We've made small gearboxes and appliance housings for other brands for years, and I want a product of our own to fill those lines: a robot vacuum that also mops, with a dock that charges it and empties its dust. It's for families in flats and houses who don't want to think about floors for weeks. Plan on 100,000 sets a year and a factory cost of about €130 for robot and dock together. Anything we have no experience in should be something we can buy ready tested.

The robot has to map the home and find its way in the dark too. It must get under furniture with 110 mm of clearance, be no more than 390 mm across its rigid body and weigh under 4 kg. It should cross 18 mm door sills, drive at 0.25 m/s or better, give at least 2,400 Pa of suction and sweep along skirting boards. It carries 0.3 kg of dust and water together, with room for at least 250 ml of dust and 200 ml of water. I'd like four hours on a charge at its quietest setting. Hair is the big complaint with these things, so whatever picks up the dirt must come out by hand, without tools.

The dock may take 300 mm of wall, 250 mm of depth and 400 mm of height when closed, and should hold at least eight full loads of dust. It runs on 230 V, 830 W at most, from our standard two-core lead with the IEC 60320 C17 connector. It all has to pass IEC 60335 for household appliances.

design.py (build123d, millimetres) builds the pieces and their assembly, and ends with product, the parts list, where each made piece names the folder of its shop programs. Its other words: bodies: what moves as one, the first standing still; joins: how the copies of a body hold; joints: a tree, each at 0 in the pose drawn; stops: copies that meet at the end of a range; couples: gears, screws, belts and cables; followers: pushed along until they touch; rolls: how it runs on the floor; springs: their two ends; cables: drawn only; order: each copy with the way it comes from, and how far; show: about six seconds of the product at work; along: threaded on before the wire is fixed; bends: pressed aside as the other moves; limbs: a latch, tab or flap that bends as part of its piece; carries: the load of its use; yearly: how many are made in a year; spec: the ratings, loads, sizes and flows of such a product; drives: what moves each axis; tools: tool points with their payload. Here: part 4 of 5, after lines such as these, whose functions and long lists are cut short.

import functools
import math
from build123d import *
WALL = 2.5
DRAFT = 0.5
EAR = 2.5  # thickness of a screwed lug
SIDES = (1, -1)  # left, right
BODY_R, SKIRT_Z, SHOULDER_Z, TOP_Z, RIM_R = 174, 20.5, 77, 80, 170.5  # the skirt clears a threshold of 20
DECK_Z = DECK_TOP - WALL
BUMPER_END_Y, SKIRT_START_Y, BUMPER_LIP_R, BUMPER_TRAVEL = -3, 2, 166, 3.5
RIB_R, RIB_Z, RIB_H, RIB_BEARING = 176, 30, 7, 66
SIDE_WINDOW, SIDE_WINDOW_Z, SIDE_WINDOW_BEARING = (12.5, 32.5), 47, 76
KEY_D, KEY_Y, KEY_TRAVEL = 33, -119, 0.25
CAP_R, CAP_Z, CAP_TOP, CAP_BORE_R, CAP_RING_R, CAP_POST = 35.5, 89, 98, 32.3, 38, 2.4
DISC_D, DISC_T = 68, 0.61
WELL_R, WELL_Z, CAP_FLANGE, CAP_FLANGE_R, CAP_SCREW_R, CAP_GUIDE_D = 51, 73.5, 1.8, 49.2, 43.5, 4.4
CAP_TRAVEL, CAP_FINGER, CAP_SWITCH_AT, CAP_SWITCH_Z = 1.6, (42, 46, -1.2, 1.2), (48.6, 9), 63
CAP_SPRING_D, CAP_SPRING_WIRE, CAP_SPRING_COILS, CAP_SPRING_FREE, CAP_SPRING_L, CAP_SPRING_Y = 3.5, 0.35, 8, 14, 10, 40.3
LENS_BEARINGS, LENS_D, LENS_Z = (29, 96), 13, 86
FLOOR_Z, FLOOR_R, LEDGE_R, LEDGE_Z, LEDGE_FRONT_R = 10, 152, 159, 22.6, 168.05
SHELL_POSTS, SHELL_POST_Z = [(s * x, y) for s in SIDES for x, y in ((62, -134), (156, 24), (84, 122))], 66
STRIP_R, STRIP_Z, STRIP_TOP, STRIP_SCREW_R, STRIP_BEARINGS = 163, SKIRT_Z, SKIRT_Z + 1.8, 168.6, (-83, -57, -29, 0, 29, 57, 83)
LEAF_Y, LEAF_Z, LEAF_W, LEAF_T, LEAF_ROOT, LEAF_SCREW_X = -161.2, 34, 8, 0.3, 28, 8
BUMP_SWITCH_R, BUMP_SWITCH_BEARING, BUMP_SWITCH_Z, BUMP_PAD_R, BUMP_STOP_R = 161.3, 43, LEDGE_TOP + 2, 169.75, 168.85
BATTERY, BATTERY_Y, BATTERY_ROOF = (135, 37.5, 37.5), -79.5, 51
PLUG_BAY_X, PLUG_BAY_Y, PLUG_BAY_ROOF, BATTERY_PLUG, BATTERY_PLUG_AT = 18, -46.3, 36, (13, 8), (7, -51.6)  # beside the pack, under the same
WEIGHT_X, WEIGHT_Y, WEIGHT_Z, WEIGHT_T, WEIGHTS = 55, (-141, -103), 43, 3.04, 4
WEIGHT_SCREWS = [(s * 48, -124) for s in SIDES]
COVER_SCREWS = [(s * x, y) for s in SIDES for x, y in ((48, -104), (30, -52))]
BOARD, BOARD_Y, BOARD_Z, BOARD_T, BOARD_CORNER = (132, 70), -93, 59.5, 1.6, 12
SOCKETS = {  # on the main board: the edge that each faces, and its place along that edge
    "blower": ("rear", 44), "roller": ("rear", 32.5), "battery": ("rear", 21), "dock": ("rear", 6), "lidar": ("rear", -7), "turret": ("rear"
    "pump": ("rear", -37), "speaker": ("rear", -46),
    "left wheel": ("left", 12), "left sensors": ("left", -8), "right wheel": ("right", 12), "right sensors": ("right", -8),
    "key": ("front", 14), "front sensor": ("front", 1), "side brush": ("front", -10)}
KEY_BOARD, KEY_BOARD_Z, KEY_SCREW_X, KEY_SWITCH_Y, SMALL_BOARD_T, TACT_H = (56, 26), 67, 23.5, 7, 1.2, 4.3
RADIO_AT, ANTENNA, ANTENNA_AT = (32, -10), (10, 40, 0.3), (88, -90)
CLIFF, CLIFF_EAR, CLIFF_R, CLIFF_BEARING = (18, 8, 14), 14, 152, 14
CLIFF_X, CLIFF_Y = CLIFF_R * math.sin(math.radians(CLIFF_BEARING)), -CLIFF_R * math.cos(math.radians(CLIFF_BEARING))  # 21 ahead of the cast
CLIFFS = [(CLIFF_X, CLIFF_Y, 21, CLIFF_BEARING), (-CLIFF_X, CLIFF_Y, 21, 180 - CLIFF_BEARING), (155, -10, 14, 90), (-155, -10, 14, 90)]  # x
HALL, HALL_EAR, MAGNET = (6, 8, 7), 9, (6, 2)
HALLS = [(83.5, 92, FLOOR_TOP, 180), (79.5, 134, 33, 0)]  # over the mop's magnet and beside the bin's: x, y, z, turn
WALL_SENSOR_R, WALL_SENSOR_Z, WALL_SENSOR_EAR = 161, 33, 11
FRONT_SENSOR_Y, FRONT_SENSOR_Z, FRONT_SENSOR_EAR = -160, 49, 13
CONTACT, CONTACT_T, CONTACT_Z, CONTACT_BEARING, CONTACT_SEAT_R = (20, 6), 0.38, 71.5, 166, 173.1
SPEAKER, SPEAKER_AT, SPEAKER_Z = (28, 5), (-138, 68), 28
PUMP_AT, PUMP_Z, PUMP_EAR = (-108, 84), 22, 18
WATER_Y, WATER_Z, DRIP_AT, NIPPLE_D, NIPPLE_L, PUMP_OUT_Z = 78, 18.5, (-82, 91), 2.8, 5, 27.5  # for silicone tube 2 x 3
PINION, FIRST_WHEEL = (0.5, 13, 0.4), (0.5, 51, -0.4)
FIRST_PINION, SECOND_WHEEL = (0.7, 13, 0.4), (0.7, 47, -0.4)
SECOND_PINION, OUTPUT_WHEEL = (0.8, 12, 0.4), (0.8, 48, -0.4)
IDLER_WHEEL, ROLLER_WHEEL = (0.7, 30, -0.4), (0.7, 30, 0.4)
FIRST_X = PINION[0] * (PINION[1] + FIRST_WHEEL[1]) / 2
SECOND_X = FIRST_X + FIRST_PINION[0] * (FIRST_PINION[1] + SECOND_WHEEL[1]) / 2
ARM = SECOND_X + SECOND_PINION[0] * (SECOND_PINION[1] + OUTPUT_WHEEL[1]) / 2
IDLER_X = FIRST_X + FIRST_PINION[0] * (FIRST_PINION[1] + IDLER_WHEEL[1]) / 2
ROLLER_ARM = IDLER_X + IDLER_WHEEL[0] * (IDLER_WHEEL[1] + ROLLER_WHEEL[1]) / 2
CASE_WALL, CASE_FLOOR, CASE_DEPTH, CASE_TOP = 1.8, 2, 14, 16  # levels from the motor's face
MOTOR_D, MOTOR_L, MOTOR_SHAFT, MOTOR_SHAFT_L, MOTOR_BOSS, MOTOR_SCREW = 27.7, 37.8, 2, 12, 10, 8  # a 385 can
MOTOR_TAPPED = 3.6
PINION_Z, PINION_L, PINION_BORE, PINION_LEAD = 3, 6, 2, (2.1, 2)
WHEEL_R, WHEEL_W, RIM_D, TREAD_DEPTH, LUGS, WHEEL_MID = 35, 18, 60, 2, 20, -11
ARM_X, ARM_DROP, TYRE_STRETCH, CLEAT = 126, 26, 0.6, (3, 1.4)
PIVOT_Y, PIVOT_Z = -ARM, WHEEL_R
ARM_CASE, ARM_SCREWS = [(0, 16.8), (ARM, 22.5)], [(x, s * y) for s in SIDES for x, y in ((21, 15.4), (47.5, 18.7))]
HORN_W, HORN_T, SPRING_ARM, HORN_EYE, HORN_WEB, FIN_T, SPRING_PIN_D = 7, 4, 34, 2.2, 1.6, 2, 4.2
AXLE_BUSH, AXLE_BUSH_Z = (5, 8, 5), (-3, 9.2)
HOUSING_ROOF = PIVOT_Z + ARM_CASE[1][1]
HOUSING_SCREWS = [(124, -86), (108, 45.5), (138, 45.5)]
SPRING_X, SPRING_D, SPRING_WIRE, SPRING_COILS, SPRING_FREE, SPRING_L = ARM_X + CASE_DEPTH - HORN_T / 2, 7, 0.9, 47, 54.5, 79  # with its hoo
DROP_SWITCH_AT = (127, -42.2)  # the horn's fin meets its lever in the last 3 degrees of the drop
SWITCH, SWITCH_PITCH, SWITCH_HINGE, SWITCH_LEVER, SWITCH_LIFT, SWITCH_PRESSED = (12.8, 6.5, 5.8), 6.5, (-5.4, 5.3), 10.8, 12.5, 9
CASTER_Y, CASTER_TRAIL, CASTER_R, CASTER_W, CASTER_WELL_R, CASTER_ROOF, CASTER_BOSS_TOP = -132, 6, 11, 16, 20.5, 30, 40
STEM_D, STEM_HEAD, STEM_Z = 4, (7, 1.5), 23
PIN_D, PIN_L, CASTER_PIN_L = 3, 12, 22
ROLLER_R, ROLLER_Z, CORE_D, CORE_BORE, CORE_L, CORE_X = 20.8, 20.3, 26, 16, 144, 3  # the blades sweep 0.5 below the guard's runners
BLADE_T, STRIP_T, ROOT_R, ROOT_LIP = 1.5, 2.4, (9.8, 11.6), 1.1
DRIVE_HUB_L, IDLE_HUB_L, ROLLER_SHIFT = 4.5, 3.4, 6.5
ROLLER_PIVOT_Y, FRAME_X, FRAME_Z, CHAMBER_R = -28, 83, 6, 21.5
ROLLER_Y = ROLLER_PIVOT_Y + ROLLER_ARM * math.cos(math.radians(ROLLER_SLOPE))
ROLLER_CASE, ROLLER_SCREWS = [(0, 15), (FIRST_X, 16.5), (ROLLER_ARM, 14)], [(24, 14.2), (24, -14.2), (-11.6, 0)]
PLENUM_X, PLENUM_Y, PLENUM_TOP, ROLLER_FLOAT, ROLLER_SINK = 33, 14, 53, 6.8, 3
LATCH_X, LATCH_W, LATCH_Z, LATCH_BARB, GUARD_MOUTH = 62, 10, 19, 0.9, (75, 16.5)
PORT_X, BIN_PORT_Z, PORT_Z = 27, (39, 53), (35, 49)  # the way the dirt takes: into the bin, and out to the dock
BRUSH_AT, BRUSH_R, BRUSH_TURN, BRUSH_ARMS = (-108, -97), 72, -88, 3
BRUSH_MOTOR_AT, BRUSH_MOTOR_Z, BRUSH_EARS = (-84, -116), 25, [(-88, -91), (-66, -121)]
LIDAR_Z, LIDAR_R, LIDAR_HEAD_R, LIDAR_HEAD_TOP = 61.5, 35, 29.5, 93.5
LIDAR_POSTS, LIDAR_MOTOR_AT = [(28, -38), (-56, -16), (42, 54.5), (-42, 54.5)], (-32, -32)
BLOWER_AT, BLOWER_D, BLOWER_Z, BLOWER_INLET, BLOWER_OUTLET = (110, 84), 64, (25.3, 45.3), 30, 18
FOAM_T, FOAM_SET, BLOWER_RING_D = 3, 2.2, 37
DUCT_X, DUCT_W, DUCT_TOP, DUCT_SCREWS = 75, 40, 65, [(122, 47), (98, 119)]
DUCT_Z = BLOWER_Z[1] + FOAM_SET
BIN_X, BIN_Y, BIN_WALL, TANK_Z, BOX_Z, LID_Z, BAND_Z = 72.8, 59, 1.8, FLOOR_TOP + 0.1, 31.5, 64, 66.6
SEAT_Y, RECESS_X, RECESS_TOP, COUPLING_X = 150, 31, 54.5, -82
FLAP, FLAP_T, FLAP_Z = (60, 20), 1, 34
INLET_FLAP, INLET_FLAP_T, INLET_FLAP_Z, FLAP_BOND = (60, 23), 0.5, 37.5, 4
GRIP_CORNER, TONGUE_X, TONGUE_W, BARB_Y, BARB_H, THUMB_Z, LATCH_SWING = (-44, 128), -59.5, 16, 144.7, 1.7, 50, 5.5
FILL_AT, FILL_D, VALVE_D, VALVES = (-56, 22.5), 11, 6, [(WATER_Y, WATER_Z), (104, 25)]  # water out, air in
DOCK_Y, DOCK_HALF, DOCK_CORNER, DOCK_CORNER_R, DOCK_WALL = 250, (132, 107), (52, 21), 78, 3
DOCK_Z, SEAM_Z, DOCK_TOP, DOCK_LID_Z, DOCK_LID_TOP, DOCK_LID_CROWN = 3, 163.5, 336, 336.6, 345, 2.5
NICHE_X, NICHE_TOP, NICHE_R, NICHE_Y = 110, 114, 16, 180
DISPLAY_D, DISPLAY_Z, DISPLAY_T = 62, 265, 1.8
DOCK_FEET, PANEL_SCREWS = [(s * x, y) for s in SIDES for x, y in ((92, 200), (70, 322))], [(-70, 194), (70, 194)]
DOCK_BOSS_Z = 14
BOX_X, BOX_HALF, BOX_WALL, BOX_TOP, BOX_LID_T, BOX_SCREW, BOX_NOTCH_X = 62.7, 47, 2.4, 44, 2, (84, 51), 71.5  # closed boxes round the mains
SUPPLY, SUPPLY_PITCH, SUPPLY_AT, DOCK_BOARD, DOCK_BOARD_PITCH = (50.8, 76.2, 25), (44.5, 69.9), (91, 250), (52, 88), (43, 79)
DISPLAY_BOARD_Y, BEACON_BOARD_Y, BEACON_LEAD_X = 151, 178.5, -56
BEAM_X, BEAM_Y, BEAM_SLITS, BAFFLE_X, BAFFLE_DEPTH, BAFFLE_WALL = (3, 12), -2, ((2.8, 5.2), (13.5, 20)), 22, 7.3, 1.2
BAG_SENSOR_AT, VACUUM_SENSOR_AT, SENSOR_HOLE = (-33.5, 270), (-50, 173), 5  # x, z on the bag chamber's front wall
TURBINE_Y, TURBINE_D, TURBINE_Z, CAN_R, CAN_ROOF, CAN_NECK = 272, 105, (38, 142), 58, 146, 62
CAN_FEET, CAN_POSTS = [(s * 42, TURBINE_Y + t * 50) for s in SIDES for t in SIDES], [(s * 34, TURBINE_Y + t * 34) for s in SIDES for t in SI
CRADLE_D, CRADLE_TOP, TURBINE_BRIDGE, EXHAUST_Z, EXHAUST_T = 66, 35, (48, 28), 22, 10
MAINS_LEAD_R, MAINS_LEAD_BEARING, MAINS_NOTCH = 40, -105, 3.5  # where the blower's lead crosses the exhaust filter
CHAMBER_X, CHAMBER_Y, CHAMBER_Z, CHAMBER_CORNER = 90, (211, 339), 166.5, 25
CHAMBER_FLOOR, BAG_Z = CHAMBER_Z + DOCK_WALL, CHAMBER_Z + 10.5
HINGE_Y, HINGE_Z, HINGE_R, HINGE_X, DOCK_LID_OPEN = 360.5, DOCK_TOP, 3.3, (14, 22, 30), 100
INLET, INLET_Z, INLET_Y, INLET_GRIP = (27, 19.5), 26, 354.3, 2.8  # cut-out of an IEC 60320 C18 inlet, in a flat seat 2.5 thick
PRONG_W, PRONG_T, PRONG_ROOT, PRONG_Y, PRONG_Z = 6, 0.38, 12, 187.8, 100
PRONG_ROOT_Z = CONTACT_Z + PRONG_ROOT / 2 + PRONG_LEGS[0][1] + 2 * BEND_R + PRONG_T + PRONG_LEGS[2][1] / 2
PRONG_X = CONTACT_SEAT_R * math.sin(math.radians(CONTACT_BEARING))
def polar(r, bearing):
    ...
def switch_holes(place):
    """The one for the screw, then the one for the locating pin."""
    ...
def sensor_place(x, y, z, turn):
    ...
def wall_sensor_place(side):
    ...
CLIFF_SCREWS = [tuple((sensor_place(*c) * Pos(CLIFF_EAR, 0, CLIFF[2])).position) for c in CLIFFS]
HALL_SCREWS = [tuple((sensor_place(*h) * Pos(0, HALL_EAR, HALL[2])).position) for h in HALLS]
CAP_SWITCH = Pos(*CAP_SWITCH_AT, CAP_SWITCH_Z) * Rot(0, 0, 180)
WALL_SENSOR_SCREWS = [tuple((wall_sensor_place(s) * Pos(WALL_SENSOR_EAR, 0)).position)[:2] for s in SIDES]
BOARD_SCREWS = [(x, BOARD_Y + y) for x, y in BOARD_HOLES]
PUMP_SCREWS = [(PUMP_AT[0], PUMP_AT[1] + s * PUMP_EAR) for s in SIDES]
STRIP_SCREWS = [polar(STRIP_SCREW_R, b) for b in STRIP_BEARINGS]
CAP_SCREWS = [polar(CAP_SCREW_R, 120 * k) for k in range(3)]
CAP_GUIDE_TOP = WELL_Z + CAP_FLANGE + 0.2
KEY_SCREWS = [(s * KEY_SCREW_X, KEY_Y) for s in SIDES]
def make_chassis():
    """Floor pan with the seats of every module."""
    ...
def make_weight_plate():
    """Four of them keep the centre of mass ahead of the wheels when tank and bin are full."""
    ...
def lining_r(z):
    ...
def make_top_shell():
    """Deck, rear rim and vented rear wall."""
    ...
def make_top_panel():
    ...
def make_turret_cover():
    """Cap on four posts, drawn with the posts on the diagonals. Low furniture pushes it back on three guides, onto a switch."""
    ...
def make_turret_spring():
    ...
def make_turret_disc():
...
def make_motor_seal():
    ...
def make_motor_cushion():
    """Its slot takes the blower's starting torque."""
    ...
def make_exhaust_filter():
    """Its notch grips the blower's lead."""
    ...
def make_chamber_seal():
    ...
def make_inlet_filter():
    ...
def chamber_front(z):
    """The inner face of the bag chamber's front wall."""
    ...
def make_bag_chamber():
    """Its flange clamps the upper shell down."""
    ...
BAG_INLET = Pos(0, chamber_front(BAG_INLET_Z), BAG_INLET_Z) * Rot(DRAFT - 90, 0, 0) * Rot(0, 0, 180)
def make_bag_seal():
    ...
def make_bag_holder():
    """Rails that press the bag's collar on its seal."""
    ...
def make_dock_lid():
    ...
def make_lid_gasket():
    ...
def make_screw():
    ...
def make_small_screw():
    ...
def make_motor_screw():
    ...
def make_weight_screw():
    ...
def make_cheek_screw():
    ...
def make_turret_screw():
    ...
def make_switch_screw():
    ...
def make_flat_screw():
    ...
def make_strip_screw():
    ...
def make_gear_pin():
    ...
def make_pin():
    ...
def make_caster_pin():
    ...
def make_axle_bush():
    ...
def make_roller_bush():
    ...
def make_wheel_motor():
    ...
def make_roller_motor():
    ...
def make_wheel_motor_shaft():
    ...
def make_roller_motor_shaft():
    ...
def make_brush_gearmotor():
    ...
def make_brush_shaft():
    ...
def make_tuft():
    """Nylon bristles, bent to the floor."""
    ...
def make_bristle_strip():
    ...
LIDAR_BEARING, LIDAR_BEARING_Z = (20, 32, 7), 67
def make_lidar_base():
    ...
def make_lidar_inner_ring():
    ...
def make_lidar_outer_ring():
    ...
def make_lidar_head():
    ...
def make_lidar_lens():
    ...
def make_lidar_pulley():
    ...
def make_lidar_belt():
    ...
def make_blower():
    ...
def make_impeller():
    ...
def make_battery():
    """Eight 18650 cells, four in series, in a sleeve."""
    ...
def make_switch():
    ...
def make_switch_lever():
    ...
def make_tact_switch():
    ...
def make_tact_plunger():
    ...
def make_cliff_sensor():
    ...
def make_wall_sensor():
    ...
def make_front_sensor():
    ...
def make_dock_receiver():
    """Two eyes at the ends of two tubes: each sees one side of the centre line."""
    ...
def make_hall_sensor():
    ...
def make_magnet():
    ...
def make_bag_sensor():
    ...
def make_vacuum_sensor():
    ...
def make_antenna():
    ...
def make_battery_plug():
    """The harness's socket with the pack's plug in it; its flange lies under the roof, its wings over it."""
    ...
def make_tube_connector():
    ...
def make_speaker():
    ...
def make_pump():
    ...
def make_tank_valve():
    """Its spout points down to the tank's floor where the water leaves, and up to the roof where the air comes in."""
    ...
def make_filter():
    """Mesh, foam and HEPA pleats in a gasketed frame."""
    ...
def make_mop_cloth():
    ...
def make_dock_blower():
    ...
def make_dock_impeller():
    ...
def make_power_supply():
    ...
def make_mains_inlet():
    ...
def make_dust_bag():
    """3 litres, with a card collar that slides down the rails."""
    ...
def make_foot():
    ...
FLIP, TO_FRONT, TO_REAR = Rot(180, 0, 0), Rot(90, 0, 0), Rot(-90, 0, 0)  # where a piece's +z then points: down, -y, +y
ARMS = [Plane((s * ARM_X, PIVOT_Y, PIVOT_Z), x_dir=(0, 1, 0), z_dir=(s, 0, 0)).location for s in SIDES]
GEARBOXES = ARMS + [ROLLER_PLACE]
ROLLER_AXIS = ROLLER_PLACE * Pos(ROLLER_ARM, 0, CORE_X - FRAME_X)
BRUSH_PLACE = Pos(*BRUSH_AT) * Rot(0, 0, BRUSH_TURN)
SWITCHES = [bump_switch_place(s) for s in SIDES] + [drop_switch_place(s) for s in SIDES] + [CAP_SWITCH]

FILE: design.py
CAP_SPRING_Z = WELL_Z + CAP_SPRING_D / 2 + 0.02
KEY_SWITCHES = [Pos(0, KEY_Y + s * KEY_SWITCH_Y, KEY_BOARD_Z + SMALL_BOARD_T) for s in SIDES]
CASTER_AXLE = (0, CASTER_Y + CASTER_TRAIL, CASTER_R)
FLAP_Y = (BIN_Y + BIN_WALL + (LID_Z - INLET_FLAP_Z) * math.tan(math.radians(DRAFT)) + INLET_FLAP_T, SEAT_Y + FLAP_T)


def to_left(x, y, z):
    return Plane((x, y, z), x_dir=(0, 1, 0), z_dir=(1, 0, 0)).location


def on_chamber(x, z):
    return Pos(x, chamber_front(z) - DOCK_WALL - 0.04, z)


def down(places, z):
    return [Pos(x, y, z) for x, y in places]


def up(places, z):
    return [Pos(x, y, z) * FLIP for x, y in places]

SCREWS = {
    "Screw": {
        "left housing": down(HOUSING_SCREWS, PIVOT_Z + EAR),
        "right housing": down([(-x, y) for x, y in HOUSING_SCREWS], PIVOT_Z + EAR),
        "side brush": down(BRUSH_EARS, BRUSH_MOTOR_Z + 4 + EAR),
        "front sensor": down([(0, FRONT_SENSOR_Y + FRONT_SENSOR_EAR)], FRONT_SENSOR_Z + EAR),
        "pump": down(PUMP_SCREWS, PUMP_Z + EAR),
        "duct": down(DUCT_SCREWS, DUCT_Z + EAR),
        "lidar": down(LIDAR_POSTS, LIDAR_Z + EAR),
        "top shell": up(SHELL_POSTS, SHELL_POST_Z - WALL),
        "recess panel": [place for places, z in PANEL_LUGS for place in down(places, z + EAR + 0.05)],
        "board lids": down(BOX_SCREWS, BOX_TOP + BOX_LID_T),
        "dock boards": down(SUPPLY_SCREWS + DOCK_BOARD_SCREWS, DOCK_BOSS_Z + BOARD_T),
        "motor housing": down(CAN_FEET, DOCK_BOSS_Z + EAR),
        "bag chamber": down(CAN_POSTS, CHAMBER_FLOOR)},
    "Small screw": {
        "left arm": [ARMS[0] * Pos(*p, CASE_TOP) for p in ARM_SCREWS],
        "right arm": [ARMS[1] * Pos(*p, CASE_TOP) for p in ARM_SCREWS],
        "roller lid": [ROLLER_PLACE * Pos(*p, CASE_TOP) for p in ROLLER_SCREWS],
        "sensors": [Pos(*p) for p in CLIFF_SCREWS + HALL_SCREWS] + down(WALL_SENSOR_SCREWS, WALL_SENSOR_Z + 2),
        "bumper spring": [Pos(s * LEAF_SCREW_X, LEAF_Y - LEAF_T, LEAF_Z) * TO_FRONT for s in SIDES],
        "main board": down(BOARD_SCREWS, BOARD_Z + BOARD_T),
        "key board": up(KEY_SCREWS, KEY_BOARD_Z),
        "beacon": [Pos(x, BEACON_BOARD_Y - SMALL_BOARD_T - BAFFLE_WALL, z) * TO_FRONT for x, z in BEACON_SCREWS],
        "prongs": [Pos(x, PRONG_Y + PRONG_T, z) * TO_REAR for x, z in PRONG_SCREWS],
        "display": [Pos(x, DISPLAY_BOARD_Y + SMALL_BOARD_T, z) * TO_REAR for x, z in DISPLAY_SCREWS]},
    "Motor screw": {
        **{name: [box * Pos(0, s * MOTOR_SCREW, CASE_FLOOR) for s in SIDES] for name, box in zip(("left motor", "right motor", "roller motor"), GEARBOXES)}},
    "Cheek screw": {"cheek": [ROLLER_PLACE * Pos(*p, -2.7) * FLIP for p in ROLLER_SCREWS[:2]]},
    "Strip screw": {"strip": up(STRIP_SCREWS, STRIP_Z)},
    "Turret screw": {"turret": down(CAP_SCREWS, CAP_GUIDE_TOP)},
    "Weight screw": {"weight": down(WEIGHT_SCREWS, WEIGHT_Z + WEIGHTS * WEIGHT_T)},
    "Switch screw": {
        "bump switches": down([switch_holes(place)[0] for place in SWITCHES[:2]], BUMP_SWITCH_Z + SWITCH[2]),
        **{f"{side} drop switch": down(switch_holes(place)[:1], HOUSING_ROOF + WALL + SWITCH[2]) for side, place in zip(("left", "right"), SWITCHES[2:])},
        "turret switch": up(switch_holes(CAP_SWITCH)[:1], CAP_SWITCH_Z)}}


def fit(piece, *places):
    return [place * piece for place in places]


def screw_places(kind):
    return [place for places in SCREWS[kind].values() for place in places]


if __name__ == "__main__":
    assembly = Compound(children=[
        Location() * make_chassis(),  # Chassis-1
        Location() * make_top_shell(),  # Top shell-1
        Location() * make_top_panel(),  # Top panel-1
        Rot(0, 0, -45) * make_turret_cover(),  # Turret cover-1
        Pos(0, 0, CAP_TOP - DISC_T) * make_turret_disc(),  # Turret disc-1
        Pos(0, CAP_SPRING_Y, CAP_SPRING_Z) * TO_REAR * make_turret_spring(),  # Turret spring-1
        Pos(0, KEY_Y) * make_key(),  # Key-1
        Pos(0, KEY_Y, KEY_BOARD_Z) * make_key_board(),  # Key board-1
        *fit(make_tact_switch(), *KEY_SWITCHES),  # Key switch
        *fit(make_tact_plunger(), *KEY_SWITCHES),  # Key switch plunger
        Location() * make_bumper(),  # Bumper-1
        Location() * make_bumper_strip(),  # Bumper strip-1
        Location() * make_front_window(),  # Front window-1
        *fit(make_side_window(), *[Rot(0, 0, s * SIDE_WINDOW_BEARING) for s in SIDES]),  # Side window
        Pos(0, LEAF_Y, LEAF_Z) * TO_FRONT * Rot(0, 0, 90) * make_bumper_spring(),  # Bumper spring-1
        *fit(make_charging_contact(), *[Rot(0, 0, s * CONTACT_BEARING) * Pos(0, -CONTACT_SEAT_R, CONTACT_Z) * TO_FRONT * Rot(0, 0, 90) for s in SIDES]),  # Charging contact
        Pos(0, lining_r(CONTACT_Z) - 0.25, CONTACT_Z + 0.5) * make_dock_receiver(),  # Docking receiver-1
        Pos(*ANTENNA_AT, DECK_Z) * make_antenna(),  # Antenna-1
        Pos(0, BATTERY_Y, BATTERY_ROOF - 1 - BATTERY[2]) * make_battery(),  # Battery-1
        Pos(0, BATTERY_Y - 7, BATTERY_ROOF - 1.5) * make_battery_pad(),  # Battery pad-1
        Location() * make_battery_cover(),  # Battery cover-1
        Pos(*BATTERY_PLUG_AT, PLUG_BAY_ROOF) * make_battery_plug(),  # Battery plug-1
        *fit(make_weight_plate(), *[Pos(0, 0, WEIGHT_Z + k * WEIGHT_T) for k in range(WEIGHTS)]),  # Weight plate
        Pos(0, BOARD_Y, BOARD_Z) * make_main_board(),  # Main board-1
        *fit(make_cliff_sensor(), *[sensor_place(*c) for c in CLIFFS]),  # Cliff sensor
        *fit(make_hall_sensor(), *[sensor_place(*h) for h in HALLS]),  # Hall sensor
        *fit(make_magnet(), Pos(*HALLS[0][:2], FLOOR_Z - MAGNET[1] - 0.2), to_left(*BIN_MAGNET) * Pos(0, 0, -MAGNET[1])),  # Magnet
        *fit(make_wall_sensor(), *[wall_sensor_place(s) for s in SIDES]),  # Wall sensor
        Pos(0, FRONT_SENSOR_Y, FRONT_SENSOR_Z) * make_front_sensor(),  # Front sensor-1
        *fit(make_switch(), *SWITCHES),  # Microswitch
        *fit(make_switch_lever(), *[p * Pos(*SWITCH_HINGE) * Rot(0, 0, SWITCH_LIFT) for p in SWITCHES]),  # Microswitch lever
        Pos(*SPEAKER_AT, SPEAKER_Z) * make_speaker(),  # Speaker-1
        Location() * make_left_wheel_housing(),  # Left wheel housing-1
        Location() * make_right_wheel_housing(),  # Right wheel housing-1
        ARMS[0] * make_left_gear_case(),  # Left gear case-1
        ARMS[1] * make_right_gear_case(),  # Right gear case-1
        *fit(make_gear_lid(), *ARMS),  # Gear lid
        *fit(make_wheel_motor(), *ARMS),  # Wheel motor
        *fit(make_wheel_motor_shaft(), *ARMS),  # Wheel motor shaft
        *fit(make_pinion(), *[box * Pos(0, 0, PINION_Z) for box in GEARBOXES]),  # Pinion
        *fit(make_first_gear(), *[box * Pos(FIRST_X, 0) for box in GEARBOXES]),  # First gear
        *fit(make_second_gear(), *[arm * Pos(SECOND_X, 0) for arm in ARMS]),  # Second gear
        *fit(make_output_gear(), *[arm * Pos(ARM, 0) for arm in ARMS]),  # Output gear
        *fit(make_gear_pin(), *[box * Pos(x, 0, foot) for box, pins in zip(GEARBOXES, (ARM_PINS, ARM_PINS, ROLLER_PINS)) for x, foot in pins]),  # Gear pin
        *fit(make_axle(), *[arm * Pos(ARM, 0) for arm in ARMS]),  # Axle
        *fit(make_axle_bush(), *[arm * Pos(ARM, 0, z) for arm in ARMS for z in AXLE_BUSH_Z]),  # Axle bush
        *fit(make_wheel(), *[arm * Pos(ARM, 0, WHEEL_MID) for arm in ARMS]),  # Wheel
        *fit(make_tyre(), *[arm * Pos(ARM, 0, WHEEL_MID) for arm in ARMS]),  # Tyre
        *fit(make_wheel_spring(), *[Pos(s * SPRING_X, SPRING_Y, PIVOT_Z + SPRING_ARM) * TO_REAR for s in SIDES]),  # Wheel spring
        Pos(0, CASTER_Y) * make_caster_fork(),  # Caster fork-1
        Pos(0, CASTER_Y, STEM_Z) * make_caster_stem(),  # Caster stem-1
        to_left(*CASTER_AXLE) * make_caster_roller(),  # Caster roller-1
        to_left(*CASTER_AXLE) * Pos(0, 0, -CASTER_PIN_L / 2) * make_caster_pin(),  # Caster pin-1
        Location() * make_roller_frame(),  # Roller frame-1
        Location() * make_roller_guard(),  # Roller guard-1
        Pos(CORE_X, ROLLER_Y + GUARD_MOUTH[1] + BLADE_T) * TO_FRONT * make_guard_lip(),  # Guard lip-1
        ROLLER_PLACE * make_roller_gear_case(),  # Roller gear case-1
        ROLLER_PLACE * make_roller_gear_lid(),  # Roller gear lid-1
        ROLLER_PLACE * make_roller_motor(),  # Roller motor-1
        ROLLER_PLACE * make_roller_motor_shaft(),  # Roller motor shaft-1
        ROLLER_PLACE * Pos(IDLER_X, 0) * make_idler_gear(),  # Idler gear-1
        ROLLER_PLACE * Pos(ROLLER_ARM, 0) * make_roller_gear(),  # Roller gear-1
        ROLLER_PLACE * Pos(ROLLER_ARM, 0) * make_drive_dog(),  # Drive dog-1
        ROLLER_PLACE * Pos(ROLLER_ARM, 0, CASE_FLOOR) * make_roller_bush(),  # Roller bush-1
        ROLLER_AXIS * make_roller_core(),  # Roller core-1
        *fit(make_roller_blade(), *[ROLLER_AXIS * Rot(0, 0, 120 * k) for k in range(3)]),  # Roller blade
        *fit(make_bristle_strip(), *[ROLLER_AXIS * Rot(0, 0, 120 * k + 60) for k in range(3)]),  # Bristle strip
        ROLLER_AXIS * Pos(0, 0, CORE_L / 2) * make_drive_cap(),  # Drive cap-1
        ROLLER_AXIS * Pos(0, 0, -CORE_L / 2) * FLIP * make_idle_cap(),  # Idle cap-1
        to_left(-FRAME_X, ROLLER_Y, ROLLER_Z) * make_bearing_block(),  # Bearing block-1
        *fit(make_pin(), ROLLER_AXIS * Pos(0, 0, -CORE_L / 2 - IDLE_HUB_L - PIN_L / 2), to_left(HINGE_X[2] - PIN_L, HINGE_Y, HINGE_Z), to_left(-HINGE_X[2], HINGE_Y, HINGE_Z)),  # Pin
        Location() * make_throat(),  # Throat-1
        Location() * make_brush_gearmotor(),  # Brush gearmotor-1
        BRUSH_PLACE * make_brush_shaft(),  # Brush shaft-1
        BRUSH_PLACE * make_brush_hub(),  # Brush hub-1
        *fit(make_tuft(), *[BRUSH_PLACE * Rot(0, 0, 360 * k / BRUSH_ARMS) for k in range(BRUSH_ARMS)]),  # Tuft
        Location() * make_lidar_base(),  # Lidar base-1
        Pos(0, 0, LIDAR_BEARING_Z) * make_lidar_inner_ring(),  # Lidar bearing inner-1
        Pos(0, 0, LIDAR_BEARING_Z) * make_lidar_outer_ring(),  # Lidar bearing outer-1
        Location() * make_lidar_head(),  # Lidar head-1
        *fit(make_lidar_lens(), *[Rot(0, 0, b) for b in LENS_BEARINGS]),  # Lidar lens
        Pos(*LIDAR_MOTOR_AT) * make_lidar_pulley(),  # Lidar pulley-1
        Rot(0, 0, math.degrees(math.atan2(*LIDAR_MOTOR_AT[::-1]))) * make_lidar_belt(),  # Lidar belt-1
        Pos(*BLOWER_AT) * make_blower(),  # Blower-1
        Pos(*BLOWER_AT) * make_impeller(),  # Impeller-1
        *fit(make_blower_ring(), *[Pos(*BLOWER_AT, z - (FOAM_T - FOAM_SET) / 2) for z in (BLOWER_Z[0] - FOAM_SET, BLOWER_Z[1])]),  # Blower ring
        Location() * make_air_duct(),  # Air duct-1
        to_left(DUCT_X - FOAM_T, BLOWER_AT[1], (DUCT_Z + DUCT_TOP) / 2) * make_duct_gasket(),  # Duct gasket-1
        Pos(*PUMP_AT) * make_pump(),  # Pump-1
        to_left(COUPLING_X, WATER_Y, WATER_Z) * make_water_coupling(),  # Water coupling-1
        to_left(COUPLING_X - 0.5, WATER_Y, WATER_Z) * make_tube_connector(),  # Tube connector-1
        Location() * make_tank(),  # Tank-1
        Location() * make_dust_box(),  # Dust box-1
        Location() * make_bin_lid(),  # Bin lid-1
        Location() * make_bin_seal(),  # Bin seal-1
        Location() * make_filter(),  # Filter-1
        Pos(0, FLAP_Y[0], INLET_FLAP_Z) * Rot(90 + DRAFT, 0, 0) * make_inlet_flap(),  # Inlet flap-1
        Pos(0, FLAP_Y[1], FLAP_Z) * TO_FRONT * make_flap(),  # Flap-1
        Pos(FILL_AT[0], BIN_Y + 0.08, FILL_AT[1]) * TO_REAR * make_fill_plug(),  # Fill plug-1
        *fit(make_tank_valve(), *[to_left(0.1 - BIN_X, *at) * Rot(0, 0, turn) for at, turn in zip(VALVES, (0, 180))]),  # Tank valve
        Location() * make_mop_plate(),  # Mop plate-1
        Location() * make_mop_cloth(),  # Mop cloth-1
        Location() * make_dock_lower_shell(),  # Dock lower shell-1
        Location() * make_dock_upper_shell(),  # Dock upper shell-1
        Location() * make_dock_lid(),  # Dock lid-1
        Pos(0, 0, DOCK_TOP) * make_lid_gasket(),  # Lid gasket-1
        Location() * make_display_lens(),  # Display lens-1
        Pos(0, DISPLAY_BOARD_Y + SMALL_BOARD_T, DISPLAY_Z) * TO_FRONT * make_display_board(),  # Display board-1
        Location() * make_recess_panel(),  # Recess panel-1
        Location() * make_beacon_window(),  # Beacon window-1
        Pos(0, BEACON_BOARD_Y, BEACON_MID) * TO_FRONT * make_beacon_board(),  # Beacon board-1
        Pos(0, BEACON_BOARD_Y - SMALL_BOARD_T, BEACON_MID) * TO_FRONT * make_beacon_baffle(),  # Beacon baffle-1
        Location() * make_dock_mouth(),  # Dock mouth-1
        *fit(make_dock_contact(), *[Pos(s * PRONG_X, PRONG_Y + PRONG_T, PRONG_ROOT_Z) * TO_FRONT * Rot(0, 0, 180) for s in SIDES]),  # Dock contact
        Location() * make_dock_duct(),  # Dock duct-1
        Location() * make_duct_cover(),  # Duct cover-1
        Location() * make_bag_chamber(),  # Bag chamber-1
        BAG_INLET * make_bag_holder(),  # Bag holder-1
        BAG_INLET * make_bag_seal(),  # Bag seal-1
        Location() * make_dust_bag(),  # Dust bag-1
        on_chamber(*BAG_SENSOR_AT) * make_bag_sensor(),  # Bag sensor-1
        on_chamber(*VACUUM_SENSOR_AT) * make_vacuum_sensor(),  # Vacuum sensor-1
        Pos(*TURBINE_AT) * make_motor_housing(),  # Motor housing-1
        Pos(*TURBINE_AT) * make_dock_blower(),  # Dock blower-1
        Pos(*TURBINE_AT) * make_dock_impeller(),  # Dock impeller-1
        Pos(*TURBINE_AT, TURBINE_Z[1] - 1) * make_motor_seal(),  # Motor seal-1
        Pos(*TURBINE_AT, CRADLE_TOP) * make_motor_cushion(),  # Motor cushion-1
        Pos(*TURBINE_AT, EXHAUST_Z) * make_exhaust_filter(),  # Exhaust filter-1
        Pos(*TURBINE_AT, CHAMBER_Z - FOAM_T) * make_chamber_seal(),  # Chamber seal-1
        Pos(*TURBINE_AT, CHAMBER_FLOOR) * make_inlet_filter(),  # Inlet filter-1
        Pos(*SUPPLY_AT, DOCK_BOSS_Z) * make_power_supply(),  # Power supply-1
        Pos(-SUPPLY_AT[0], SUPPLY_AT[1], DOCK_BOSS_Z) * make_dock_board(),  # Dock board-1
        *fit(make_board_lid(), *[Pos(0, DOCK_Y, BOX_TOP) * Rot(0, 0, turn) for turn in (0, 180)]),  # Board lid
        Pos(0, INLET_Y, INLET_Z) * make_mains_inlet(),  # Mains inlet-1
        *fit(make_foot(), *down(DOCK_FEET, DOCK_Z)),  # Foot
        *fit(make_screw(), *screw_places("Screw")),  # Screw
        *fit(make_small_screw(), *screw_places("Small screw")),  # Small screw
        *fit(make_motor_screw(), *screw_places("Motor screw")),  # Motor screw
        *fit(make_cheek_screw(), *screw_places("Cheek screw")),  # Cheek screw
        *fit(make_strip_screw(), *screw_places("Strip screw")),  # Strip screw
        *fit(make_turret_screw(), *screw_places("Turret screw")),  # Turret screw
        *fit(make_weight_screw(), *screw_places("Weight screw")),  # Weight screw
        *fit(make_switch_screw(), *screw_places("Switch screw")),  # Switch screw
        *fit(make_flat_screw(), *up(COVER_SCREWS, FLOOR_Z)),  # Flat screw
    ])


# ---------------------------------------------------------------- product

X, Y, Z = [1, 0, 0], [0, 1, 0], [0, 0, 1]
ABOVE, BELOW, LEFT, RIGHT, REAR, FRONT = Z, [0, 0, -1], X, [-1, 0, 0], Y, [0, -1, 0]
WHITE, GREY, BLACK, SMOKED = "#f4f4f4 plastic", "#b9bbbe plastic", "#1c1d1f plastic", "#08080a plastic"

WHEEL_RATIO = FIRST_WHEEL[1] / PINION[1] * SECOND_WHEEL[1] / FIRST_PINION[1] * OUTPUT_WHEEL[1] / SECOND_PINION[1]  # 56.7
ROLLER_RATIO = FIRST_WHEEL[1] / PINION[1] * ROLLER_WHEEL[1] / FIRST_PINION[1]  # 9.05
MOTOR_RATED = 0.008  # N m


def made(material, finish, *names, **more):
    return {name: {"folder": name.lower().replace(" ", "_"), "material": material, "finish": finish, **more} for name in names}


def unit(sold_as, *parts, **more):
    """Each part is (name, material, finish, grams)."""
    return {name: {"bought": sold_as, "material": material, "finish": finish, "grams": grams, **(more if k == 0 else {})} for k, (name, material, finish, grams) in enumerate(parts)}


def copies(name, *numbers):
    return [f"{name}-{n}" for n in numbers]


def one(*names):
    return [f"{name}-1" for name in names]


def screws(*uses):
    names = []
    for kind, groups in SCREWS.items():
        first = 1
        for use, places in groups.items():
            names += copies(kind, *range(first, first + len(places))) if use in uses else []
            first += len(places)
    return names


def point(place, *local):
    return [round(v, 3) for v in (place * Pos(*local)).position]


def hinge(name, on, at, axis, **more):
    return {"name": name, "type": "hinge", "on": on, "moves": name, "at": list(at), "axis": list(axis), **more}


def slide(name, at, axis, travel, **more):
    return {"name": name, "type": "slide", "on": "chassis", "moves": name, "at": list(at), "axis": axis, "range": [0, travel], **more}


def mesh(follows, drive, driven_gear, driving_gear, *between):
    return {"follows": follows, "drive": drive, "ratio": -driving_gear[1] / driven_gear[1], "between": list(between)}


def put(names, way, travel=110, **more):
    return {"put": [names] if isinstance(names, str) else names, "from": list(way), "travel": travel, **more}


def group(name, first, *steps):
    return {"group": name, "steps": [{"put": [first] if isinstance(first, str) else first}, *steps]}


def lead(d, finish, *points, body="chassis"):
    """A cable through points; a point that lies on another body is (body, x, y, z)."""
    at = [Vector(*p[-3:]) for p in points]
    ways = [(at[min(k + 1, len(at) - 1)] - p).normalized() if k == 0 else (p - at[k - 1]).normalized() + ((at[k + 1] - p).normalized() if k + 1 < len(at) else Vector()) for k, p in enumerate(at)]
    return {"d": d, "finish": finish, "through": [[p[0] if len(p) > 3 else body, list(p[-3:]), [round(v, 3) for v in w.normalized()]] for p, w in zip(points, ways)]}


def twin(d, *points, signals=0):
    """A red and a black wire, side by side; the plug's other cores lie along them in a sleeve of that diameter."""
    middle = lead(d, "", *points)["through"]

    def wire(finish, side, size=d, over=0):
        across = lambda way: Vector(way).cross(Vector(Z) if abs(way[2]) < 0.9 else Vector(Y)).normalized()
        beside = lambda way: across(way) * (side * d / 2) + across(way).cross(Vector(way)) * over
        return {"d": size, "finish": finish, "through": [[body, [round(v, 2) for v in Vector(at) + beside(way)], way] for body, at, way in middle]}

    sleeve = [wire("white rubber", 0, signals, math.sqrt((d + signals) ** 2 - d ** 2) / 2)] if signals else []
    return [wire("red rubber", 1), wire("black rubber", -1), *sleeve]


def socket_place(name):
    """On the main board: x, y of the socket's mouth, and the way it faces."""
    edge, along = SOCKETS[name]
    way = {"rear": (0, 1), "front": (0, -1), "left": (1, 0), "right": (-1, 0)}[edge]
    return (way[0] * BOARD[0] / 2 if way[0] else along, way[1] * BOARD[1] / 2 if way[1] else along), way


def plug(name, depth=1):
    (x, y), (u, v) = socket_place(name)
    return [(x + u * k, BOARD_Y + y + v * k, BOARD_Z + BOARD_T + 2.4) for k in (-depth, 3)]


def wheel_module(k):
    """Bodies, joints, couples, joins and steps of the left (0) or right (1) wheel module."""
    side, arm, n, s = ("left", "right")[k], ARMS[k], k + 1, SIDES[k]
    case, housing = f"{side.title()} gear case-1", f"{side.title()} wheel housing-1"
    lid, motor, shaft, pinion, first, second, output, axle, wheel, tyre, spring = (f"{name}-{n}" for name in (
        "Gear lid", "Wheel motor", "Wheel motor shaft", "Pinion", "First gear", "Second gear", "Output gear", "Axle", "Wheel", "Tyre", "Wheel spring"))
    pins, bushes, switch, lever = copies("Gear pin", 2 * k + 1, 2 * k + 2), copies("Axle bush", 2 * k + 1, 2 * k + 2), f"Microswitch-{k + 3}", f"Microswitch lever-{k + 3}"
    out, back = [s, 0, 0], [-s, 0, 0]
    return {
        "bodies": {f"{side} arm": [case, lid, motor, *pins, *bushes, *screws(f"{side} arm", f"{side} motor")], f"{side} wheel": [output, axle, wheel, tyre],
                   f"{side} second gear": [second], f"{side} first gear": [first], f"{side} rotor": [shaft, pinion], f"{side} drop lever": [lever]},
        "joints": [hinge(f"{side} arm", "chassis", point(arm, 0, 0, 0), X, range=[-ARM_DROP, 0], lifted=True),
                   *[hinge(f"{side} {name}", f"{side} arm", point(arm, x, 0, 6), X) for name, x in (("wheel", ARM), ("second gear", SECOND_X), ("first gear", FIRST_X), ("rotor", 0))],
                   hinge(f"{side} drop lever", "chassis", point(SWITCHES[k + 2], *SWITCH_HINGE, SWITCH[2] / 2), [0, 0, -s], range=[-SWITCH_PRESSED - 1, 0])],
        "stops": [{"joint": f"{side} arm", "at": at, "between": [case, housing]} for at in (0, -ARM_DROP)],
        "couples": [mesh(f"{side} second gear", f"{side} wheel", SECOND_PINION, OUTPUT_WHEEL, second, output),
                    mesh(f"{side} first gear", f"{side} second gear", FIRST_PINION, SECOND_WHEEL, first, second),
                    mesh(f"{side} rotor", f"{side} first gear", PINION, FIRST_WHEEL, pinion, first)],
        "followers": [{"joint": f"{side} drop lever", "between": [lever, case], "toward": 1}],
        "springs": [{"copy": spring, "from": [f"{side} arm", [s * SPRING_X, SPRING_Y, PIVOT_Z + SPRING_ARM]], "to": ["chassis", [s * SPRING_X, SPRING_Y + SPRING_L, PIVOT_Z + SPRING_ARM]]}],
        "drives": [{"joint": f"{side} wheel", "by": [motor, shaft], "rated": round(0.8 * MOTOR_RATED * WHEEL_RATIO, 2), "peak": 0.9, "speed": 492, "brake": False}],  # the driver's limit of 2 A sets the peak
        "joins": [[a, b, "press"] for a, b in ((pins[0], case), (pins[1], case), (bushes[0], case), (bushes[1], lid), (pinion, shaft), (output, axle), (wheel, axle), (tyre, wheel))],
        "order": [group(f"{side} module", case, put([*pins, bushes[0]], out, 30), put([motor, shaft], back, 60), put(screws(f"{side} motor"), out, 30), put(pinion, out, 30),
                        group(f"{side} axle", axle, put(output, out, 30)), put(f"@{side} axle", out, 40), put(first, out, 30), put(second, out, 30),
                        group(f"{side} lid", lid, put(bushes[1], back, 20)), put(f"@{side} lid", out, 30), put(screws(f"{side} arm"), out, 20),
                        group(f"{side} wheel", wheel, put(tyre, back, 30)), put(f"@{side} wheel", back, 30)),
                  put(f"@{side} module", ABOVE), put(housing, ABOVE), put(screws(f"{side} housing"), ABOVE), put([switch, lever], ABOVE, 40), put(screws(f"{side} drop switch"), ABOVE, 40), put(spring, ABOVE, 40)],
        "cables": [*twin(1.3, *plug(f"{side} wheel"), (s * 76, -80, 58), (s * 75, -74, 46), (s * 75.5, -66, 42), (f"{side} arm", s * 80.5, PIVOT_Y, PIVOT_Z + s * 9.7), signals=1.3),
                   *twin(0.8, *plug(f"{side} wheel"), (s * 92, -74, 66), (s * 106, -46, 66), (s * 118, -35, 65), (s * DROP_SWITCH_AT[0], DROP_SWITCH_AT[1] + 6, HOUSING_ROOF + 5.5))]}


def sensor_leads(k):
    side, s = ("left", "right")[k], SIDES[k]
    start = [*plug(f"{side} sensors"), (s * 84, -98, 67)]
    rim = [*start, (s * 108, -98, 62), (s * 138, -88, 52), (s * 153, -66, 52)]
    return [lead(1.8, "yellow rubber", *rim, (s * 155, -52, 60), (s * 156, -42, 61)),
            lead(1.8, "white rubber", *rim, (s * 151, -50, 48), (s * 150, -34, 46), (s * 153, -17, 40), (s * 155, -12, CLIFFS[2][2] + CLIFF[2])),
            *twin(0.8, *start, (s * 100, -104, 60), (s * 107, -114, 46), (s * 107, -114.8, BUMP_SWITCH_Z + 4)),
            lead(1.8, "white rubber", *start, (s * 99, -112, 68), (s * 88, -132, 68), (s * 62, -146, 58), (s * 42, -147, 48), (s * CLIFF_X, CLIFF_Y, CLIFFS[0][2] + CLIFF[2]))]


def grooved(r, *bearings):
    """Along a groove under the deck."""
    return [(*[round(v, 1) for v in polar(r, bearing)], DECK_Z - 1.2) for bearing in bearings]


def from_box(x, y, notch, end):
    """Up from a plug in a board box, and out through the notch at its front (-1) or rear (1) end."""
    return [(x, y, DOCK_BOSS_Z + 9), (x + (notch - x) * 0.3, y + end, BOX_TOP - 10), *[(notch, DOCK_Y + end * (BOX_HALF + k), BOX_TOP - 2.3) for k in (-2, 5)]]


MODULES = [wheel_module(k) for k in range(2)]
both = lambda key: MODULES[0][key] + MODULES[1][key]
BLADES, STRIPS, TUFTS, FEET = copies("Roller blade", 1, 2, 3), copies("Bristle strip", 1, 2, 3), copies("Tuft", 1, 2, 3), copies("Foot", 1, 2, 3, 4)
VALVE_COPIES = copies("Tank valve", 1, 2)
LIDAR_FIXED, LIDAR_TURNING = one("Lidar base", "Lidar bearing inner", "Lidar belt"), [*one("Lidar head", "Lidar bearing outer"), *copies("Lidar lens", 1, 2)]
MOTOR_THREADS = [{"male": False, "d": 2.5, "pitch": 0.45, "from": [0, s * MOTOR_SCREW, 0], "to": [0, s * MOTOR_SCREW, -MOTOR_TAPPED]} for s in SIDES]
THROUGH_FILTER = [point(Pos(*TURBINE_AT), *polar(MAINS_LEAD_R, MAINS_LEAD_BEARING), z) for z in (EXHAUST_Z - 2, EXHAUST_Z + 2, EXHAUST_Z + EXHAUST_T)]
DOCK_AWAY = 400

product = {
    "name": "Robot vacuum and mop with laser turret and self-emptying dock",
    "yearly": 100000,
    "pieces": {
        **made("ABS", WHITE, "Chassis", "Top shell", "Bumper", "Bumper strip", "Battery cover", "Left wheel housing", "Right wheel housing", "Air duct",
               "Dock upper shell", "Dock lid", "Bag chamber", "Bag holder", "Dock duct", "Duct cover"),
        **made("PC-ABS", WHITE, "Top panel", "Turret cover"),
        **made("ABS V0", WHITE, "Dock lower shell", "Board lid"),
        **made("ABS", BLACK, "Beacon baffle"),
        **made("ABS V0", "#26272a plastic", "Recess panel"),
        **made("ABS", GREY, "Left gear case", "Right gear case", "Gear lid", "Wheel", "Roller frame", "Roller guard", "Roller gear case",
               "Roller core", "Drive cap", "Idle cap", "Mop plate"),
        **made("ABS", "#e3e7ea plastic", "Tank", "Dust box", "Bin lid"),
        **made("PC", GREY, "Key"),
        **made("PC", SMOKED, "Front window", "Side window", "Display lens", "Beacon window"),
        **made("PP V0", BLACK, "Motor housing"),
        **made("acetal (POM)", "#efe9d8 plastic", "First gear", "Output gear", "Roller gear", "Drive dog", "Bearing block"),
        **made("PA6", "#d9d2b8 plastic", "Second gear", "Idler gear", "Roller gear lid"),
        **made("PA6", WHITE, "Brush hub", "Caster fork"),
        **made("PA6", BLACK, "Caster roller"),
        **made("TPE", "black rubber", "Tyre", "Dock mouth"),
        **made("rubber EPDM", "grey rubber", "Throat", "Water coupling", "Flap", "Inlet flap", "Roller blade", "Guard lip", "Motor cushion"),
        **made("silicone", "grey rubber", "Fill plug"),
        **made("foam", "dark grey foam", "Battery pad", "Duct gasket", "Blower ring", "Lid gasket", "Chamber seal", "Motor seal", "Bag seal", "Exhaust filter", "Inlet filter"),
        **made("steel DC01", "zinc steel", "Weight plate"),
        **made("aluminium 5052-H32", "aluminium", "Turret disc"),
        **made("brass C360", "brass", "Pinion"),
        **made("free-cutting steel 11SMnPb30", "steel", "Axle"),
        **made("cold-heading steel C10C", "zinc steel", "Caster stem"),
        **made("stainless steel 304", "stainless steel", "Wheel spring", "Turret spring"),
        **made("stainless spring steel 301", "stainless steel", "Bumper spring", flexible=True),
        **made("phosphor bronze", "nickel", "Dock contact", flexible=True),
        **made("brass C260", "nickel", "Charging contact"),
        **made("FR4", "FR4", "Main board", "Key board", "Dock board", "Display board", "Beacon board"),
        "Screw": {"bought": "TAPPING 2.9x9.5"},
        "Small screw": {"bought": "TAPPING 2.2x6.5"},
        "Cheek screw": {"bought": "TAPPING 2.2x9.5"},
        "Weight screw": {"bought": "TAPPING 2.9x19"},
        "Motor screw": {"bought": "ISO7045 M2.5x5"},  # ordered with a locking patch
        "Gear pin": {"bought": "ISO2338 2x16"},
        "Foot": {"bought": "FOOT 10x3"},
        **unit("countersunk tapping screw ISO 7050 ST2.9 x 9.5", ("Flat screw", "steel", "zinc steel", 0.4), threads=[{"male": True, "d": 2.9, "pitch": -1.1, "from": [0, 0, -1.4], "to": [0, 0, -9.5]}]),
        **unit("countersunk tapping screw ISO 7050 ST2.2 x 6.5", ("Strip screw", "steel", "zinc steel", 0.17), threads=[{"male": True, "d": 2.2, "pitch": -0.8, "from": [0, 0, -0.9], "to": [0, 0, -6.5]}]),
        **unit("pan-head tapping screw ST1.9 x 9.5", ("Switch screw", "steel", "zinc steel", 0.28), threads=[{"male": True, "d": 1.9, "pitch": -0.6, "from": [0, 0, 0], "to": [0, 0, -9.5]}]),
        **unit("washer-head tapping screw ST2.2 x 6.5, head 6.5", ("Turret screw", "steel", "zinc steel", 0.55), threads=[{"male": True, "d": 2.2, "pitch": -0.8, "from": [0, 0, 0], "to": [0, 0, -6.5]}]),
        **unit("grooved pin ISO 8745 3 x 12, grooved over half its length", ("Pin", "steel", "zinc steel", 0.66)),
        **unit("grooved pin ISO 8742 3 x 22, grooved over its middle third", ("Caster pin", "steel", "zinc steel", 1.2)),
        **unit("self-adhesive foam tape 3 x 1.5", ("Bin seal", "foam", "dark grey foam", 0.2)),
        **unit("sintered bronze bush 5 x 8 x 5", ("Axle bush", "sintered bronze", "bronze", 1)),
        **unit("sintered bronze bush 6 x 10 x 6", ("Roller bush", "sintered bronze", "bronze", 2)),
        **unit("brushed DC motor 385, 12 V, 9500 rpm, 2 mm shaft straight-knurled to 2.04, with Hall encoder", ("Wheel motor", "steel", "zinc steel", 79), ("Wheel motor shaft", "steel", "steel", 4), threads=MOTOR_THREADS),
        **unit("roller brush motor, 385 can, 12 V, 9500 rpm, 2 mm shaft straight-knurled to 2.04", ("Roller motor", "steel", "zinc steel", 75), ("Roller motor shaft", "steel", "steel", 1.3), threads=MOTOR_THREADS),
        **unit("side brush gear motor 12 V 2 W, 40 to 1, 180 rpm, 4.2 mm square shaft with a 3.1 mm waist", ("Brush shaft", "steel", "steel", 4), ("Brush gearmotor", "steel", "zinc steel", 72)),
        **unit("laser distance scanner 360 degrees, class 1, 5 V 2 W, with belt drive motor", ("Lidar base", "PC", BLACK, 85), ("Lidar head", "PC", "#8d8f93 plastic", 60), ("Lidar lens", "glass", SMOKED, 1.5),
               ("Lidar bearing inner", "steel", "steel", 8), ("Lidar bearing outer", "steel", "steel", 10), ("Lidar pulley", "acetal (POM)", WHITE, 2), ("Lidar belt", "rubber", "black rubber", 0.5)),
        **unit("brushless suction motor 14.4 V 35 W, 2700 Pa, with impeller and driver", ("Blower", "PC-ABS", BLACK, 130), ("Impeller", "PC", GREY, 20)),
        **unit("vacuum motor 230 V 800 W with thermal cut-out, class II", ("Dock blower", "steel", "zinc steel", 900), ("Dock impeller", "aluminium", "aluminium", 80)),
        **unit("lithium-ion pack 14.4 V 5200 mAh, 4S2P, with protection board and thermistor", ("Battery", "steel", "#2457c5 plastic", 420)),
        **unit("peristaltic pump 5 V 1 W with motor", ("Pump", "PP", GREY, 45)),
        **unit("subminiature microswitch with lever, 13 x 6, 3 A", ("Microswitch", "PBT", BLACK, 0.5), ("Microswitch lever", "stainless steel 301", "stainless steel", 0.1)),
        **unit("tact switch 6 x 6 x 4.3, 1.6 N", ("Key switch", "PBT", BLACK, 0.2), ("Key switch plunger", "PBT", BLACK, 0.05)),
        **unit("infrared cliff sensor 3.3 V", ("Cliff sensor", "PC", SMOKED, 4)),
        **unit("infrared wall sensor 3.3 V", ("Wall sensor", "PC", SMOKED, 5)),
        **unit("infrared obstacle sensor 3.3 V", ("Front sensor", "PC", SMOKED, 9)),
        **unit("twin infrared receiver 38 kHz 3.3 V, with divider", ("Docking receiver", "PC", SMOKED, 1.2)),
        **unit("Hall sensor 3.3 V, with lead", ("Hall sensor", "PBT", BLACK, 0.7)),
        **unit("neodymium magnet 6 x 2", ("Magnet", "steel", "nickel", 0.42)),
        **unit("reflective infrared sensor 5 V", ("Bag sensor", "PC", SMOKED, 0.8)),
        **unit("vacuum sensor 5 V, 0 to -40 kPa, analogue", ("Vacuum sensor", "PBT", BLACK, 1)),
        **unit("self-adhesive 2.4 GHz film antenna with U.FL lead", ("Antenna", "PET", BLACK, 0.3)),
        **unit("three-pole plug and snap-in socket, keyed, 10 A", ("Battery plug", "PA6", WHITE, 3)),
        **unit("barbed tube connector for 2 mm bore", ("Tube connector", "PP", WHITE, 0.06)),
        **unit("voice prompt speaker, 28 mm, 8 ohm 1 W", ("Speaker", "steel", BLACK, 7)),
        **unit("nylon bristle tuft", ("Tuft", "PA6", "#dcdcdc plastic", 0.4)),
        **unit("nylon bristle strip with T-shaped back, 144 x 11", ("Bristle strip", "PA6", BLACK, 3)),
        **unit("silicone slit valve 6 mm with angled spout", ("Tank valve", "silicone", "grey rubber", 0.2)),
        **unit("HEPA filter cartridge with foam and mesh", ("Filter", "PP", WHITE, 14)),
        **unit("microfibre mop pad with hook-and-loop back", ("Mop cloth", "fabric", "#9fb4c4 fabric", 22)),
        **unit("dust bag 3 L with card collar", ("Dust bag", "fabric", "white fabric", 35)),
        **unit("switch-mode charging supply board, 230 V to 24 V 1.25 A", ("Power supply", "FR4", "#c9a43a plastic", 90)),
        **unit("appliance inlet IEC 60320 C18, 250 V 10 A, snap-in for a 2.5 panel, with solder lugs", ("Mains inlet", "PA6", BLACK, 8)),
    },
    "bodies": {
        "chassis": one("Chassis"),
        **MODULES[0]["bodies"], **MODULES[1]["bodies"],
        "caster": one("Caster fork", "Caster stem"),
        "caster roller": one("Caster roller", "Caster pin"),
        "roller frame": [*one("Roller frame", "Roller guard", "Guard lip", "Roller gear case", "Roller gear lid", "Roller motor", "Roller bush", "Bearing block"),
                         *copies("Gear pin", 5, 6), *screws("roller lid", "cheek", "roller motor")],
        "roller": [*one("Roller gear", "Drive dog", "Roller core", "Drive cap", "Idle cap", "Pin"), *BLADES, *STRIPS],
        "roller idler": one("Idler gear"),
        "roller first gear": ["First gear-3"],
        "roller rotor": ["Roller motor shaft-1", "Pinion-3"],
        "side brush": [*one("Brush shaft", "Brush hub"), *TUFTS],
        "lidar": LIDAR_TURNING,
        "lidar rotor": one("Lidar pulley"),
        "blower": one("Impeller"),
        "bumper": [*one("Bumper", "Bumper strip", "Front window"), *copies("Side window", 1, 2), *screws("strip")],
        "left bump lever": ["Microswitch lever-1"],
        "right bump lever": ["Microswitch lever-2"],
        "turret": one("Turret cover", "Turret disc"),
        "turret lever": ["Microswitch lever-5"],
        "key": ["Key-1", *copies("Key switch plunger", 1, 2)],
        "bin": [*one("Tank", "Dust box", "Bin lid", "Bin seal", "Filter", "Fill plug", "Inlet flap", "Flap"), *VALVE_COPIES, "Magnet-2"],
        "dock": [*one("Dock lower shell", "Dock upper shell", "Lid gasket", "Display lens", "Display board", "Recess panel", "Beacon window", "Beacon board", "Dock mouth", "Dock duct", "Duct cover",
                      "Bag chamber", "Bag holder", "Bag seal", "Dust bag", "Motor housing", "Dock blower", "Motor seal", "Motor cushion", "Exhaust filter", "Chamber seal", "Inlet filter", "Power supply", "Dock board", "Mains inlet",
                      "Beacon baffle", "Bag sensor", "Vacuum sensor"),
                 *copies("Board lid", 1, 2), *copies("Dock contact", 1, 2), *copies("Pin", 2, 3), *FEET, *screws("recess panel", "dock boards", "board lids", "motor housing", "bag chamber", "beacon", "prongs", "display")],
        "dock lid": one("Dock lid"),
        "dock blower": one("Dock impeller"),
    },
    "joins": [
        *both("joins"),
        *[[a, b, "press"] for a, b in (
            ("Gear pin-5", "Roller gear case-1"), ("Gear pin-6", "Roller gear case-1"), ("Roller bush-1", "Roller gear case-1"), ("Pinion-3", "Roller motor shaft-1"), ("Pin-1", "Idle cap-1"),
            ("Caster stem-1", "Caster fork-1"), ("Caster pin-1", "Caster roller-1"), one("Drive dog", "Roller gear"), one("Tube connector", "Water coupling"), one("Dock mouth", "Recess panel"),
            ("Fill plug-1", "Tank-1"), *[(c, "Tank-1") for c in VALVE_COPIES], ("Pin-2", "Bag chamber-1"), ("Pin-3", "Bag chamber-1"), one("Exhaust filter", "Dock lower shell"), one("Inlet filter", "Bag chamber"))],
        *[[a, b, "glue"] for a, b in (  # by adhesive tape or a self-adhesive back
            one("Top panel", "Top shell"), one("Turret disc", "Turret cover"), one("Speaker", "Chassis"), one("Battery pad", "Chassis"), one("Duct gasket", "Air duct"), one("Bin seal", "Bin lid"), one("Antenna", "Top shell"),
            ("Blower ring-1", "Chassis-1"), ("Blower ring-2", "Air duct-1"), one("Display lens", "Dock upper shell"), one("Beacon window", "Recess panel"), one("Lid gasket", "Bag chamber"),
            one("Chamber seal", "Bag chamber"), one("Bag seal", "Bag chamber"), one("Motor cushion", "Dock lower shell"), one("Motor seal", "Dock blower"), *[(c, "Dock lower shell-1") for c in FEET])],
        *[[a, b, "glue"] for a, b in (  # by adhesive
            one("Docking receiver", "Top shell"), one("Throat", "Chassis"), one("Water coupling", "Chassis"), one("Guard lip", "Roller guard"), one("Drive cap", "Roller core"), one("Idle cap", "Roller core"),
            one("Dock duct", "Bag chamber"), one("Bag holder", "Bag chamber"), one("Bag sensor", "Bag chamber"), one("Vacuum sensor", "Bag chamber"), one("Inlet flap", "Dust box"), one("Flap", "Dust box"),
            ("Magnet-1", "Mop plate-1"), ("Magnet-2", "Dust box-1"), *[(c, "Brush hub-1") for c in TUFTS])],
        [*one("Mop cloth", "Mop plate"), "glue"],  # only its hook tape is glued on; the pad peels off for washing
        *[[c, "Top shell-1", "glue"] for c in copies("Charging contact", 1, 2)],  # their legs are also bent over behind the wall
        *[[a, b, "weld"] for a, b in (one("Front window", "Bumper"), ("Side window-1", "Bumper-1"), ("Side window-2", "Bumper-1"), one("Tank", "Dust box"), one("Duct cover", "Dock duct"))],
        *[[a, b, "snap"] for a, b in (one("Roller guard", "Roller frame"), one("Mop plate", "Chassis"), one("Mains inlet", "Dock lower shell"), one("Bin lid", "Dust box"), one("Battery plug", "Chassis"), one("Brush hub", "Brush shaft"))],
        [*one("Dust bag", "Bag chamber"), "rests"],
        *[[c, "Key board-1", "solder"] for c in copies("Key switch", 1, 2)],
    ],
    "joints": [
        *both("joints"),
        hinge("caster", "chassis", (0, CASTER_Y, CASTER_ROOF + 5), Z),
        hinge("caster roller", "caster", CASTER_AXLE, X),
        hinge("roller frame", "chassis", (0, ROLLER_PIVOT_Y, PIVOT_Z), X, range=[-ROLLER_SINK, ROLLER_FLOAT], holds_by="load", lifted=True),  # it rides on the floor, and follows it up and down
        *[hinge(name, "roller frame", point(ROLLER_PLACE, x, 0, 6), X) for name, x in (("roller", ROLLER_ARM), ("roller idler", IDLER_X), ("roller first gear", FIRST_X), ("roller rotor", 0))],
        hinge("side brush", "chassis", (*BRUSH_AT, BRUSH_MOTOR_Z + 5), Z),
        hinge("lidar", "chassis", (0, 0, LIDAR_BEARING_Z + 3), Z),
        hinge("lidar rotor", "chassis", (*LIDAR_MOTOR_AT, LIDAR_Z), Z),
        hinge("blower", "chassis", (*BLOWER_AT, BLOWER_Z[0]), Z),
        slide("bumper", (0, -BODY_R, RIB_Z), Y, BUMPER_TRAVEL),  # struck aslant it also yields BUMPER_SWAY to either side
        *[hinge(f"{side} bump lever", "chassis", point(place, *SWITCH_HINGE, SWITCH[2] / 2), Z, range=[-12, 0]) for side, place in zip(("left", "right"), SWITCHES)],
        slide("turret", (0, 0, WELL_Z + 1), Y, CAP_TRAVEL),
        hinge("turret lever", "chassis", point(CAP_SWITCH, *SWITCH_HINGE, SWITCH[2] / 2), Z, range=[-SWITCH_PRESSED - 1, 0]),
        slide("key", (0, KEY_Y, TOP_Z), BELOW, KEY_TRAVEL, holds_by=one("Key switch", "Key switch plunger")),
        slide("bin", (0, SEAT_Y, BOX_Z), Y, 125, comes_out=True, after={"bin latch": -LATCH_SWING, "dock": DOCK_AWAY}),
        slide("dock", (0, NICHE_Y, PORT_Z[0]), Y, DOCK_AWAY, comes_out=True),
        hinge("dock lid", "dock", (0, HINGE_Y, HINGE_Z), RIGHT, range=[0, DOCK_LID_OPEN]),
        hinge("dock blower", "dock", (*TURBINE_AT, TURBINE_Z[0] + 10), Z),
    ],
    "stops": [
        *both("stops"),
        {"joint": "roller frame", "at": -ROLLER_SINK, "between": one("Roller frame", "Chassis")},
        {"joint": "roller frame", "at": ROLLER_FLOAT, "between": one("Roller frame", "Lidar base")},
        {"joint": "bumper", "at": 0, "between": one("Bumper strip", "Chassis")},
        {"joint": "bumper", "at": BUMPER_TRAVEL, "between": one("Bumper", "Chassis")},
        *[{"joint": "turret", "at": at, "between": one("Turret cover", "Top shell")} for at in (0, CAP_TRAVEL)],
        {"joint": "dock lid", "at": DOCK_LID_OPEN, "between": one("Dock lid", "Dock upper shell")},
    ],
    "couples": [
        *both("couples"),
        mesh("roller idler", "roller", IDLER_WHEEL, ROLLER_WHEEL, *one("Idler gear", "Roller gear")),
        mesh("roller first gear", "roller idler", FIRST_PINION, IDLER_WHEEL, "First gear-3", "Idler gear-1"),
        mesh("roller rotor", "roller first gear", PINION, FIRST_WHEEL, "Pinion-3", "First gear-3"),
        {"follows": "lidar rotor", "drive": "lidar", "between": one("Lidar pulley", "Lidar head"), "belt": "Lidar belt-1"},
    ],
    "followers": [*both("followers"), *[{"joint": f"{side} bump lever", "between": [f"Microswitch lever-{n}", "Bumper-1"], "toward": 1} for n, side in ((1, "left"), (2, "right"))],
                  {"joint": "turret lever", "between": ["Microswitch lever-5", "Turret cover-1"], "toward": 1}],
    "springs": [*both("springs"),
                {"copy": "Turret spring-1", "from": ["turret", [0, CAP_SPRING_Y, CAP_SPRING_Z]], "to": ["chassis", [0, CAP_SPRING_Y + CAP_SPRING_L, CAP_SPRING_Z]]}],
    "bends": [one("Bumper spring", "Bumper"), one("Throat", "Roller frame"), one("Dock mouth", "Dust box"), one("Dock mouth", "Tank")],
